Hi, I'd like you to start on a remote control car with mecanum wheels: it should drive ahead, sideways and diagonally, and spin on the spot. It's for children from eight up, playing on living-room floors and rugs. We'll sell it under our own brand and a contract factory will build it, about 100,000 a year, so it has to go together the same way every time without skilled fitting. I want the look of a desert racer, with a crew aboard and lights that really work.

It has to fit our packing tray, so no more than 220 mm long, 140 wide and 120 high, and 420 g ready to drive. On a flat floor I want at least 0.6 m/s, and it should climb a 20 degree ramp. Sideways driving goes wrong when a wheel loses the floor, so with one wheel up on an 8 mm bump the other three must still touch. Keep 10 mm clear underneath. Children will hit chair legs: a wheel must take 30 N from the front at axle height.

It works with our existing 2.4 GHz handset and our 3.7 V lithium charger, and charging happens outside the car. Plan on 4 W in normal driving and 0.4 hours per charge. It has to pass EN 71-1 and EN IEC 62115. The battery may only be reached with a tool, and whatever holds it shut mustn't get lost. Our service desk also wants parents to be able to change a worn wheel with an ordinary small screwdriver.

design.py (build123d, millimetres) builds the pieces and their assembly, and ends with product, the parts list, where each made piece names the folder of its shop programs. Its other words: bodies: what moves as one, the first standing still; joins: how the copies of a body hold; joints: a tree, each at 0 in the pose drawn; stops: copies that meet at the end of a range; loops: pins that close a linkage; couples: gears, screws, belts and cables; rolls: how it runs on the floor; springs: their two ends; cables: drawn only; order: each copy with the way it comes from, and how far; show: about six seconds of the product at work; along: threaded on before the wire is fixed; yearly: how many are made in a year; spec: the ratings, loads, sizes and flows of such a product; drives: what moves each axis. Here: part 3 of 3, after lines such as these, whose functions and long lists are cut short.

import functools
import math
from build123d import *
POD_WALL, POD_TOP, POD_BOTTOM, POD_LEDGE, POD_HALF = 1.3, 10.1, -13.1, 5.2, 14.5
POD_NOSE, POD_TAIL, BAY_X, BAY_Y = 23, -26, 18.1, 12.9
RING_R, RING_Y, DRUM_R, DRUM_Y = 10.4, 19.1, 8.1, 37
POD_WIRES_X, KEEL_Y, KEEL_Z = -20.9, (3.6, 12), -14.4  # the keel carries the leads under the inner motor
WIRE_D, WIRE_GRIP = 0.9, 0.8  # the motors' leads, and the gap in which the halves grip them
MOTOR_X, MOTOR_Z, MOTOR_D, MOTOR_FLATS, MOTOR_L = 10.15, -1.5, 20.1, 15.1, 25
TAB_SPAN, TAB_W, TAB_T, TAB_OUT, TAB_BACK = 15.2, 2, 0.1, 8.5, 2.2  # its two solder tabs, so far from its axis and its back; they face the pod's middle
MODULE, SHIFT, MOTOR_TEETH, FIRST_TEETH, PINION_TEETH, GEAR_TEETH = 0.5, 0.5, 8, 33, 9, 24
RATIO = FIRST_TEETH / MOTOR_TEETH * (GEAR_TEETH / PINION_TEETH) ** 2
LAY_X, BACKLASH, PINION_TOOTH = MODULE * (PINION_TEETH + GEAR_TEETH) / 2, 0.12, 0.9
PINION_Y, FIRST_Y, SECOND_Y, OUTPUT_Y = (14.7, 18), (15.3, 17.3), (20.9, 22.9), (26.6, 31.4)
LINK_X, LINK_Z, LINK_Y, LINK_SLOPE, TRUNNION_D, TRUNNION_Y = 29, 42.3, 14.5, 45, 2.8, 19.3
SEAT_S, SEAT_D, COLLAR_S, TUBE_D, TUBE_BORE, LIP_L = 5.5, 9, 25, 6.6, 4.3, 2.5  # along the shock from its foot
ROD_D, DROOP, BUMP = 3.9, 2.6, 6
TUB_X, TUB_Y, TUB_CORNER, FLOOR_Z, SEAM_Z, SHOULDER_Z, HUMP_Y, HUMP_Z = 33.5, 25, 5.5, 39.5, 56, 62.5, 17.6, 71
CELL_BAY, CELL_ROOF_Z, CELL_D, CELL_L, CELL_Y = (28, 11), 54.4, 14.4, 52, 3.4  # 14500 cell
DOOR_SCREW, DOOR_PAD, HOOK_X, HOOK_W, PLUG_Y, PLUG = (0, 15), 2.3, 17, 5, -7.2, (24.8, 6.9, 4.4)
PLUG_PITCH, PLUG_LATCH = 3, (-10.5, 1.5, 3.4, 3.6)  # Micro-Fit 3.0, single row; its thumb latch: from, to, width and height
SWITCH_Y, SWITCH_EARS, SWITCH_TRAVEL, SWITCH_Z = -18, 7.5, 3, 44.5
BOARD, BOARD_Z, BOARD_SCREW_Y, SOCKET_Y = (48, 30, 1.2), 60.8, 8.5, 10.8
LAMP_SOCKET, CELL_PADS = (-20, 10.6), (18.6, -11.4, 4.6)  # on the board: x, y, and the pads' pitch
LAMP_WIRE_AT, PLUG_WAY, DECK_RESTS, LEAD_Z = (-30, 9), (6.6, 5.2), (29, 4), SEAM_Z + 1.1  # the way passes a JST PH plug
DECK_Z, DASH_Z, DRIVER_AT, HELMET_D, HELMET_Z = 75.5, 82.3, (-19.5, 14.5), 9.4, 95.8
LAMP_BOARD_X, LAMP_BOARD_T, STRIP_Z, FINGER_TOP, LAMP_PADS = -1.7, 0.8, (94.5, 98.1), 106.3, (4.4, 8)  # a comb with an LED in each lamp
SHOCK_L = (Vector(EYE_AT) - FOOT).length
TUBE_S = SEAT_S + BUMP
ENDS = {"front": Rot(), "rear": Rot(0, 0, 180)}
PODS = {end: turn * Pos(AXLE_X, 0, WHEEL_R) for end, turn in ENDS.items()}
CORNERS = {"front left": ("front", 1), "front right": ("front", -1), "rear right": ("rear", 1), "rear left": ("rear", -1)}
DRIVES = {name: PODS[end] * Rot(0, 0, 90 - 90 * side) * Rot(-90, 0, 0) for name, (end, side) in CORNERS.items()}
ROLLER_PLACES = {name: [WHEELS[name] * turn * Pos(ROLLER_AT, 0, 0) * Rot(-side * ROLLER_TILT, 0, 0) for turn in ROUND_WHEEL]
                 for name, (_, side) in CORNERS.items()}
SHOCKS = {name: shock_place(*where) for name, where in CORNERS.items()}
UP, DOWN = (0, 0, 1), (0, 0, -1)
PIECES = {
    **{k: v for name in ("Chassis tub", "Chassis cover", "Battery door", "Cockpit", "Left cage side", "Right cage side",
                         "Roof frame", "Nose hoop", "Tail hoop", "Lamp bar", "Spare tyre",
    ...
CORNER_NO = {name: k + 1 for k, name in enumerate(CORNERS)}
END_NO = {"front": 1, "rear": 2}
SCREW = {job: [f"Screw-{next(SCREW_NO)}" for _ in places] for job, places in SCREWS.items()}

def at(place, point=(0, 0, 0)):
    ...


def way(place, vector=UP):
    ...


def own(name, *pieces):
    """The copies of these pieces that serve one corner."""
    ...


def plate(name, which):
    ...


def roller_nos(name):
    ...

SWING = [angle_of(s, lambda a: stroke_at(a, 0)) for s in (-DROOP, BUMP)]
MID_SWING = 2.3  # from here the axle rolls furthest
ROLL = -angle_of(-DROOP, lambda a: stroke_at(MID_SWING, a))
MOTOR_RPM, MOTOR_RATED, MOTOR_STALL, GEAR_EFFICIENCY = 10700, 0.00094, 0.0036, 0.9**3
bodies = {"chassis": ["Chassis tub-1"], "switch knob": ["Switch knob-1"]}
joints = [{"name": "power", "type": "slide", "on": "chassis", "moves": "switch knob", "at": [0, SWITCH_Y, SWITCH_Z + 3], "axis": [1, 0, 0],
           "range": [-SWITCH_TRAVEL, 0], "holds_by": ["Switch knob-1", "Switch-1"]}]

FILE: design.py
stops = [{"joint": "power", "at": end, "between": ["Switch knob-1", "Switch-1"]} for end in (-SWITCH_TRAVEL, 0)]
joins = [*([f"{word} side panel-1", f"{word} cage side-1", "glue"] for word in ("Left", "Right")),
         *([f"{frame}-1", f"{word} cage side-1", "glue"] for frame in ("Roof frame", "Nose hoop", "Tail hoop") for word in ("Left", "Right")),
         ["Roof-1", "Roof frame-1", "glue"], ["Lamp bar-1", "Roof-1", "glue"],
         ["Lamp board-1", "Roof-1", "glue"], ["Door insert-1", "Chassis tub-1", "press"]]
loops, couples, springs, drives = [], [], [], []
for end, turn in ENDS.items():
    k = END_NO[end]
    left, other = (name for name in CORNERS if name.startswith(end))
    bodies[f"{end} wishbone"] = [f"Wishbone-{k}"]
    bodies[f"{end} pod"] = [f"Pod lower-{k}", f"Pod upper-{k}", *SCREW[f"{end} pod"]]
    joints += [{"name": f"{end} swing", "type": "hinge", "on": "chassis", "moves": f"{end} wishbone", "at": at(turn, (LINK_X, 0, LINK_Z)),
                "axis": way(turn, (0, -1, 0)), "range": SWING, "lifted": True,
                "holds_by": own(left, "Spring", "Shock rod")},
               {"name": f"{end} roll", "type": "hinge", "on": f"{end} wishbone", "moves": f"{end} pod", "at": at(PODS[end], (POD_TAIL + 3, 0, 0)),
                "axis": way(turn, (1, 0, 0)), "range": [-ROLL, ROLL], "after": {f"{end} swing": MID_SWING}, "lifted": True}]
    stops += [{"joint": f"{end} swing", "at": SWING[0], "between": own(left, "Shock rod", "Shock tube")},
              {"joint": f"{end} swing", "at": SWING[1], "between": own(left, "Shock rod", "Shock tube")},
              {"joint": f"{end} roll", "at": -ROLL, "between": own(left, "Shock rod", "Shock tube")},
              {"joint": f"{end} roll", "at": ROLL, "between": own(other, "Shock rod", "Shock tube")}]
for name, (end, side) in CORNERS.items():
    pod, drive, shock = f"{end} pod", DRIVES[name], SHOCKS[name]
    bodies[pod] += [*own(name, "Motor", "Gear pin", "Foot cap"), *SCREW[f"{name} cap"]]
    bodies[f"{name} wheel"] = [*own(name, "Output shaft", "Output gear", "Drive sleeve"), plate(name, "Inner"),
                               plate(name, "Outer"), *SCREW[f"{name} plates"], *SCREW[f"{name} hub"],
                               *(f"Roller pin-{k}" for k in roller_nos(name))]
    # The spring is listed with its tube, though its lower end goes with the rod's seat
    bodies.update({f"{name} second gear": own(name, "Second gear"), f"{name} first gear": own(name, "First gear"),
                   f"{name} rotor": own(name, "Motor rotor", "Pinion"),
                   f"{name} shock": own(name, "Shock tube", "Spring"), f"{name} rod": own(name, "Shock rod")})
    for what, point in (("wheel", (0, 0, DRUM_Y - 3)), ("second gear", (LAY_X, 0, SECOND_Y[1])),
                        ("first gear", (0, 0, FIRST_Y[1])), ("rotor", (-MOTOR_X, -MOTOR_Z, 0))):
        joints.append({"name": f"{name} {what}", "type": "hinge", "on": pod, "moves": f"{name} {what}", "at": at(drive, point), "axis": [0, 1, 0]})
    for k, place in zip(roller_nos(name), ROLLER_PLACES[name]):
        bodies[f"roller {k}"] = [f"Roller core-{k}", f"Roller tread-{k}"]
        joints.append({"name": f"roller {k}", "type": "hinge", "on": f"{name} wheel", "moves": f"roller {k}", "at": at(place), "axis": way(place)})
        joins.append([f"Roller tread-{k}", f"Roller core-{k}", "overmould"])
    # An eye is free to go further on its ball; its range is the little that the linkage uses
    joints += [{"name": f"{name} eye", "type": "ball", "on": "chassis", "moves": f"{name} shock", "at": at(shock, (0, 0, SHOCK_L)),
                "axis": way(shock), "range": {"tilt": [-4.5, 4.5], "lean": [-9, 9], "turn": [-3, 3]}},
               {"name": f"{name} stroke", "type": "slide", "on": f"{name} shock", "moves": f"{name} rod",
                "at": at(shock, (0, 0, TUBE_S)), "axis": way(shock), "range": [-DROOP, BUMP]}]
    stops += [{"joint": f"{name} stroke", "at": -DROOP, "between": own(name, "Shock rod", "Shock tube")},
              {"joint": f"{name} stroke", "at": BUMP, "between": own(name, "Shock rod", "Shock tube")}]
    loops.append({"type": "ball", "between": [f"{name} rod", pod], "at": at(shock), "axis": way(shock)})
    springs.append({"copy": own(name, "Spring")[0], "from": [f"{name} rod", at(shock, (0, 0, SEAT_S))], "to": [f"{name} shock", at(shock, (0, 0, COLLAR_S))]})
    couples += [{"follows": f"{name} second gear", "drive": f"{name} wheel", "ratio": -GEAR_TEETH / PINION_TEETH,
                 "between": own(name, "Second gear", "Output gear")},
                {"follows": f"{name} first gear", "drive": f"{name} second gear", "ratio": -GEAR_TEETH / PINION_TEETH,
                 "between": own(name, "First gear", "Second gear")},
                {"follows": f"{name} rotor", "drive": f"{name} first gear", "ratio": -FIRST_TEETH / MOTOR_TEETH, "between": own(name, "Pinion", "First gear")}]
    drives.append({"joint": f"{name} wheel", "by": own(name, "Motor", "Motor rotor"), "rated": round(MOTOR_RATED * RATIO * GEAR_EFFICIENCY, 3),
                   "peak": round(MOTOR_STALL * RATIO * GEAR_EFFICIENCY, 3), "speed": round(MOTOR_RPM * 6 / RATIO), "brake": False})
    joins += [[*own(name, "Pinion", "Motor rotor"), "press"], [*own(name, "Output gear", "Output shaft"), "press"],
              [*own(name, "Drive sleeve", "Output shaft"), "press"],
              [*own(name, "Shock rod", "Shock tube"), "snap"], [*own(name, "Shock tube"), "Chassis cover-1", "snap"]]


def put(copies, direction=None, travel=40):
    copies = [copies] if isinstance(copies, str) else copies
    return {"put": copies, "from": list(direction), "travel": travel} if direction else {"put": copies}


def corner_groups(name):
    """What is built aside for one corner: its drive, its shock and its wheel."""
    out, back, shock = way(DRIVES[name]), way(DRIVES[name], DOWN), SHOCKS[name]
    return [
        {"group": f"{name} motor", "steps": [put(own(name, "Motor", "Motor rotor")), put(own(name, "Pinion"), out, 12)]},
        {"group": f"{name} shaft", "steps": [put(own(name, "Output shaft")), put(own(name, "Output gear"), back, 20),
                                             put(own(name, "Drive sleeve"), out, 12), put(own(name, "First gear"), back, 14)]},
        {"group": f"{name} layshaft", "steps": [put(own(name, "Gear pin")), put(own(name, "Second gear"), out, 15)]},
        {"group": f"{name} shock", "steps": [put(own(name, "Shock tube")), put(own(name, "Spring"), way(shock, DOWN), 20),
                                             put(own(name, "Shock rod"), way(shock, DOWN), 20)]},
        *({"group": f"roller {k}", "steps": [put(f"Roller core-{k}"), {"put": [f"Roller tread-{k}"], "in_place": "poured"},
                                             put(f"Roller pin-{k}", way(place), 28)]}
          for k, place in zip(roller_nos(name), ROLLER_PLACES[name])),
        {"group": f"{name} wheel", "steps": [put(plate(name, "Inner")), put([f"@roller {k}" for k in roller_nos(name)], out, 30),
                                             put(plate(name, "Outer"), out, 20), put(SCREW[f"{name} plates"], back, 20)]}]


def axle_group(end):
    """The outer motor goes in first, and all four leads are laid in the keel before the inner motor is set on them; the free gears turn into mesh as each shaft is laid in its saddles."""
    k, names = END_NO[end], [name for name in CORNERS if name.startswith(end)]
    outer_first = sorted(names, key=lambda name: CORNERS[name][1])
    steps = [put(f"Pod lower-{k}"), *(put(f"@{name} {what}", UP, 25) for what in ("motor", "shaft", "layshaft") for name in outer_first),
             put(f"Wishbone-{k}", UP, 20), put(f"Pod upper-{k}", UP, 30), put(SCREW[f"{end} pod"], UP, 20)]
    return {"group": f"{end} axle", "steps": steps}


LEFT, RIGHT = (0, 1, 0), (0, -1, 0)
order = [
    *(group for name in CORNERS for group in corner_groups(name)), *map(axle_group, ENDS),
    {"group": "roof", "steps": [put("Roof-1"), put("Lamp bar-1", UP, 10), put("Lamp board-1", DOWN, 15)]},
    # The lamp board comes with its lead, whose plug drops through the deck as the roof goes on
    {"group": "body", "steps": [
        put("Cockpit-1"), put(["Bonnet-1", "Spare tyre-1"], UP, 25), put(SCREW["trim"], DOWN, 30), put("Roof frame-1", UP, 30),
        put("Right cage side-1", RIGHT), put(SCREW["right cage"], RIGHT, 15), put(["Nose hoop-1", "Tail hoop-1"], LEFT, 50),
        put("Left cage side-1", LEFT), put(SCREW["left cage"], LEFT, 15),
        put("Left side panel-1", LEFT, 15), put("Right side panel-1", RIGHT, 15), put("@roof", UP, 15)]},
    {"group": "door", "steps": [put("Battery door-1"), put("Retaining washer-1", UP, 5)]},
    # Each shock's eye snaps onto its ball; the feet drop into their sockets as the cover goes on, and are capped
    {"group": "cover", "steps": [put("Chassis cover-1"), *(put(f"@{name} shock", way(DRIVES[name]), 10) for name in CORNERS)]},
    put("Chassis tub-1"), put("Door insert-1", UP, 25), put(["Switch-1", "Switch knob-1"], UP, 30), put(SCREW["switch"], UP, 25),
    put("Board-1", UP, 15), put(SCREW["board"], UP, 15),
    put(["@front axle", "@rear axle"], DOWN, 50), put([f"Link clamp-{k}" for k in CORNER_NO.values()], DOWN, 15), put(SCREW["clamps"], DOWN, 15),
    # Motors and switch are plugged in before the cover goes on; the cell's socket hangs on the board's leads in the bay until its step
    put("@cover", UP, 25), put(SCREW["cover"], UP, 20),
    *(step for name in CORNERS for step in (put(own(name, "Foot cap"), way(DRIVES[name]), 20), put(SCREW[f"{name} cap"], UP, 15))),
    put("Left guard-1", LEFT, 20), put(SCREW["left guard"], LEFT, 15), put("Right guard-1", RIGHT, 20), put(SCREW["right guard"], RIGHT, 15),
    # The lamps are plugged in through the cover's window while the body is held above it on the lead's loop
    put("@body", UP, 40), put([f"Body screw-{k}" for k in range(1, 5)], DOWN, 35),
    *(step for name in CORNERS for step in (put(f"@{name} wheel", way(DRIVES[name]), 25), put(SCREW[f"{name} hub"], way(DRIVES[name]), 25))),
    # The door's screw is driven through its washer once, and stays with the door from then on
    put(["Cell-1", "Battery plug-1"], DOWN, 25), {"put": ["@door"], "path": [[0, 1.8, 0], [0, 0, -15]]}, put("Door screw-1", DOWN, 15)]


def wire(d, colour, *points):
    """A lead through these (body, point) stops; at each it runs from the stop before toward the stop after."""
    spots = [Vector(p) for _, p in points]
    runs = [(b - a).normalized() for a, b in zip(spots, spots[1:])]
    ways = [(a + b).normalized() for a, b in zip(runs[:1] + runs, runs + runs[-1:])]
    return {"d": d, "finish": f"{colour} plastic", "through": [[body, [round(v, 2) for v in p], [round(v, 3) for v in w]]
                                                               for (body, _), p, w in zip(points, spots, ways)]}


def fixed(*points):
    return [("chassis", p) for p in points]


LAMP_WIRE_D, CELL_WIRE_D, SOCKET_X, SOCKET_Z = 0.5, 1.3, BOARD[0] / 2 - 4, BOARD_Z + BOARD[2] + 2.4

def motor_wire(end, k):
    """One of a pod's four leads, which pass under the inner motor to the tabs in the middle: 0 and 1 to the inner motor, 2 and 3 to the outer."""
    n, side = k - 1.5, -1 if k < 2 else 1
    lead = [(SOCKET_X, -2 * n, SOCKET_Z), (25.6, -1.8 * n, SOCKET_Z - 0.6), (28.2, -1.3 * n, 59.8), (30.8, -1.1 * n, LEAD_Z + 0.2), (34.4, -1.1 * n, LEAD_Z - 0.1),
            (38.8, -1.4 - 1.1 * n, 54.6), (43, -7 - 1.1 * n, 48 + 0.4 * n)]
    slot = POD_WIRES_X - 1.1 * n
    inside = [(slot - 3.2, -15.5 - 0.6 * n, 12), (slot - 0.6, -19.4, 4), (slot, -17.4, 0.2), (slot, -14.6, -WIRE_GRIP / 2), (slot, -12.7, -WIRE_GRIP / 2)]
    wide, deep, floor = 4.3 + k, 6.9 + k, POD_BOTTOM + POD_WALL + 0.55
    bend = [(wide, 3.6, floor + 0.1), (0.72 * wide, deep - 0.8, floor - 0.4)]
    inside += [(slot + 0.2, -11.2, -3), (slot + 0.4, -11.8 + 0.4 * k, -7.4 - 0.2 * k), (-MOTOR_X - wide - 1.2, -11.6 + 0.6 * k, floor + 0.7 - 0.1 * k),
               (-MOTOR_X - wide, -8, floor + 0.1), *((-MOTOR_X - u, y, z) for u, y, z in bend), (-MOTOR_X, deep, KEEL_Z + POD_WALL + 0.7)]
    if side < 0:
        inside += [*((u - MOTOR_X, y, z) for u, y, z in reversed(bend)), (wide - MOTOR_X + 0.2, -3, floor), (1.7 * k - 4.6, 1.4 * k - 7.6, floor + 0.3)]
    else:
        inside += [(-4, deep + 0.1, floor - 0.4)]
    tab, reach = (side * (MOTOR_X - TAB_OUT), side * (MOTOR_L / 2 - TAB_BACK)), TAB_SPAN / 2 - 1
    inside += [(-0.3 * side, 8.8 * side, -6.4), (-0.3 * side, 9.8 * side, 1.2), (*tab, MOTOR_Z + reach)] if k in (1, 2) else [(*tab, MOTOR_Z - reach)]
    return wire(WIRE_D, "black", *fixed(*(at(ENDS[end], p) for p in lead)), *((f"{end} pod", at(PODS[end], p)) for p in inside))


def lamp_wire(pole):
    """From the socket round a 75 mm loop on the cover, up behind the left seat and along under the roof to the lamp board."""
    (x, y), (u, v), z, lane = LAMP_WIRE_AT, LAMP_SOCKET, (HUMP_Z + DECK_Z) / 2, 0.6 * pole - 0.3
    loop = [(u + 2 * pole - 1, v, SOCKET_Z + 3), (u + 1.5 * pole - 0.5, v, HUMP_Z + 0.4), (u + 4, v + lane, z), (-3, 8 + lane, z), (3 + lane, 0, z), (-3, -7 - lane, z),
            (-15, -6 - lane, z), (-23 - lane, 3, z), (x + 2, y - 1 - lane, z + 0.4)]
    pad = sum(STRIP_Z) / 2 + 0.3
    return wire(LAMP_WIRE_D, "black", *fixed(*loop, (x, y + lane, DECK_Z + 1), (x + 1, y + lane, 92), (x + 5, y + lane, 96.8), (-10, y - 0.6 + lane, 97.2),
                                             (-5, LAMP_PADS[pole], pad), (LAMP_BOARD_X, LAMP_PADS[pole], pad)))


# Rails. VBAT: the cell, 3.7 V, rated 4.5 A, through its 5 A plug and 22 AWG leads soldered in at J1, then the resettable 2.6 A fuse F1 and the transistor Q1;
#   it feeds both bridge chips, the regulator and the lamps. The slide switch, on socket J5 by a 30 AWG pair, carries only Q1's gate current.
#   +3V0: regulator U3, 3 V, 25 mA, for the receiver U1 and the controller U2.
# Front motors: U4 (DRV8411), socket J2, four 26 AWG leads. Rear motors: U5, socket J3, four leads.
#   A 0.18 ohm shunt in each bridge limits its motor to 1.1 A, the stall current, in reversals too. Each shunt goes to an analogue input of U2.
# Lamps: three LEDs on the lamp board, by R1 and socket J4, a 30 AWG pair. There are no brakes, encoders or stop button.
# U2's firmware mixes the wheels' directions, lets the motors coast when the signal is lost, and turns a motor off until the stick is let go
#   once it has drawn over 0.6 A for 2 s; the firmware is left out
# The cell is unplugged and charged outside the car. The leads' plugs on the board, and the knots behind the cover's notches, are left out
PIN_Z = SWITCH_Z + 9


def battery_wires(colour, lane):
    """One pole, from the cell to its plug, and from the socket out through a hook's slot and round a loop of slack to the board's underside."""
    v, z, (x, y, pitch) = PLUG_Y - PLUG_PITCH * (lane - 0.5), FLOOR_Z + PLUG[2] / 2, CELL_PADS
    x -= pitch * (lane - 0.5)
    return [wire(CELL_WIRE_D, colour, *fixed((-20, CELL_Y - CELL_D / 2, z + 4 + 2 * lane), (-17, v + 0.4 + lane, z + 1.4 + lane), (-PLUG[0] / 2, v, z))),
            wire(CELL_WIRE_D, colour, *fixed((PLUG[0] / 2, v, z), (16.8 - 1.6 * lane, v - 0.8 * (1 - lane), z + 1.8 + 0.4 * lane), (18.6 - 2.6 * lane, -11.4, 47.5 + lane),
                                             (19 - 2.4 * lane, -15 - 0.4 * lane, 51.5 + lane), (x, -14.4, 56), (x, y - 0.4, BOARD_Z - 2), (x, y, BOARD_Z)))]


def switch_wire(lane):
    y = 1 - SOCKET_Y - 2 * lane
    return wire(LAMP_WIRE_D, "black", *fixed((3 * lane, SWITCH_Y, PIN_Z), (3 * lane - 2, SWITCH_Y + 1, 57.4 + lane), (-12, -14.6, 57.6 + lane), (-24.5, y - 3, 58.2 + lane),
                                             (-29.4, y - 1.4, 61.4), (-26.4, y, SOCKET_Z), (-SOCKET_X, y, SOCKET_Z)))


cables = [*(motor_wire(end, k) for end in ENDS for k in range(4)), lamp_wire(0), lamp_wire(1),
          *battery_wires("black", 0), *battery_wires("red", 1), switch_wire(0), switch_wire(1)]


def ride(roll, front=0, rear=0):
    """So far along the floor, with one wheel of an axle on a bump: 1 on the axle's left, -1 on its right."""
    axles = {f"{end} {joint}": value for end, side in (("front", front), ("rear", rear)) for joint, value in (("swing", 4.4 * abs(side)), ("roll", 3 * side))}
    return {"move": {"roll": roll, **axles}, "seconds": 0.8, "steady": True}


product = {
    "name": "Remote control mecanum-wheel toy car",
    "yearly": 100000,
    "pieces": PIECES,
    "bodies": bodies,
    "joins": joins,
    "joints": joints,
    "stops": stops,
    "loops": loops,
    "couples": couples,
    "springs": springs,
    "drives": drives,
    # It also drives sideways and on the diagonal, and spins on the spot, by the mix of its wheels' directions
    "rolls": {"along": [1, 0, 0], "wheels": [[f"{name} wheel", *(f"Roller tread-{k}" for k in roller_nos(name))] for name in CORNERS]},
    "cables": cables,
    "order": order,
    "show": [{"light": True, "seconds": 0.2}, ride(70), ride(140, front=-1), ride(215), ride(290, rear=1),
             ride(215), ride(140, front=1), ride(70, rear=-1), ride(0)],
    "spec": {"size": [200, None, None], "grams": 380, "volts": 3.7, "watts": 4, "run_hours": 0.4},
}
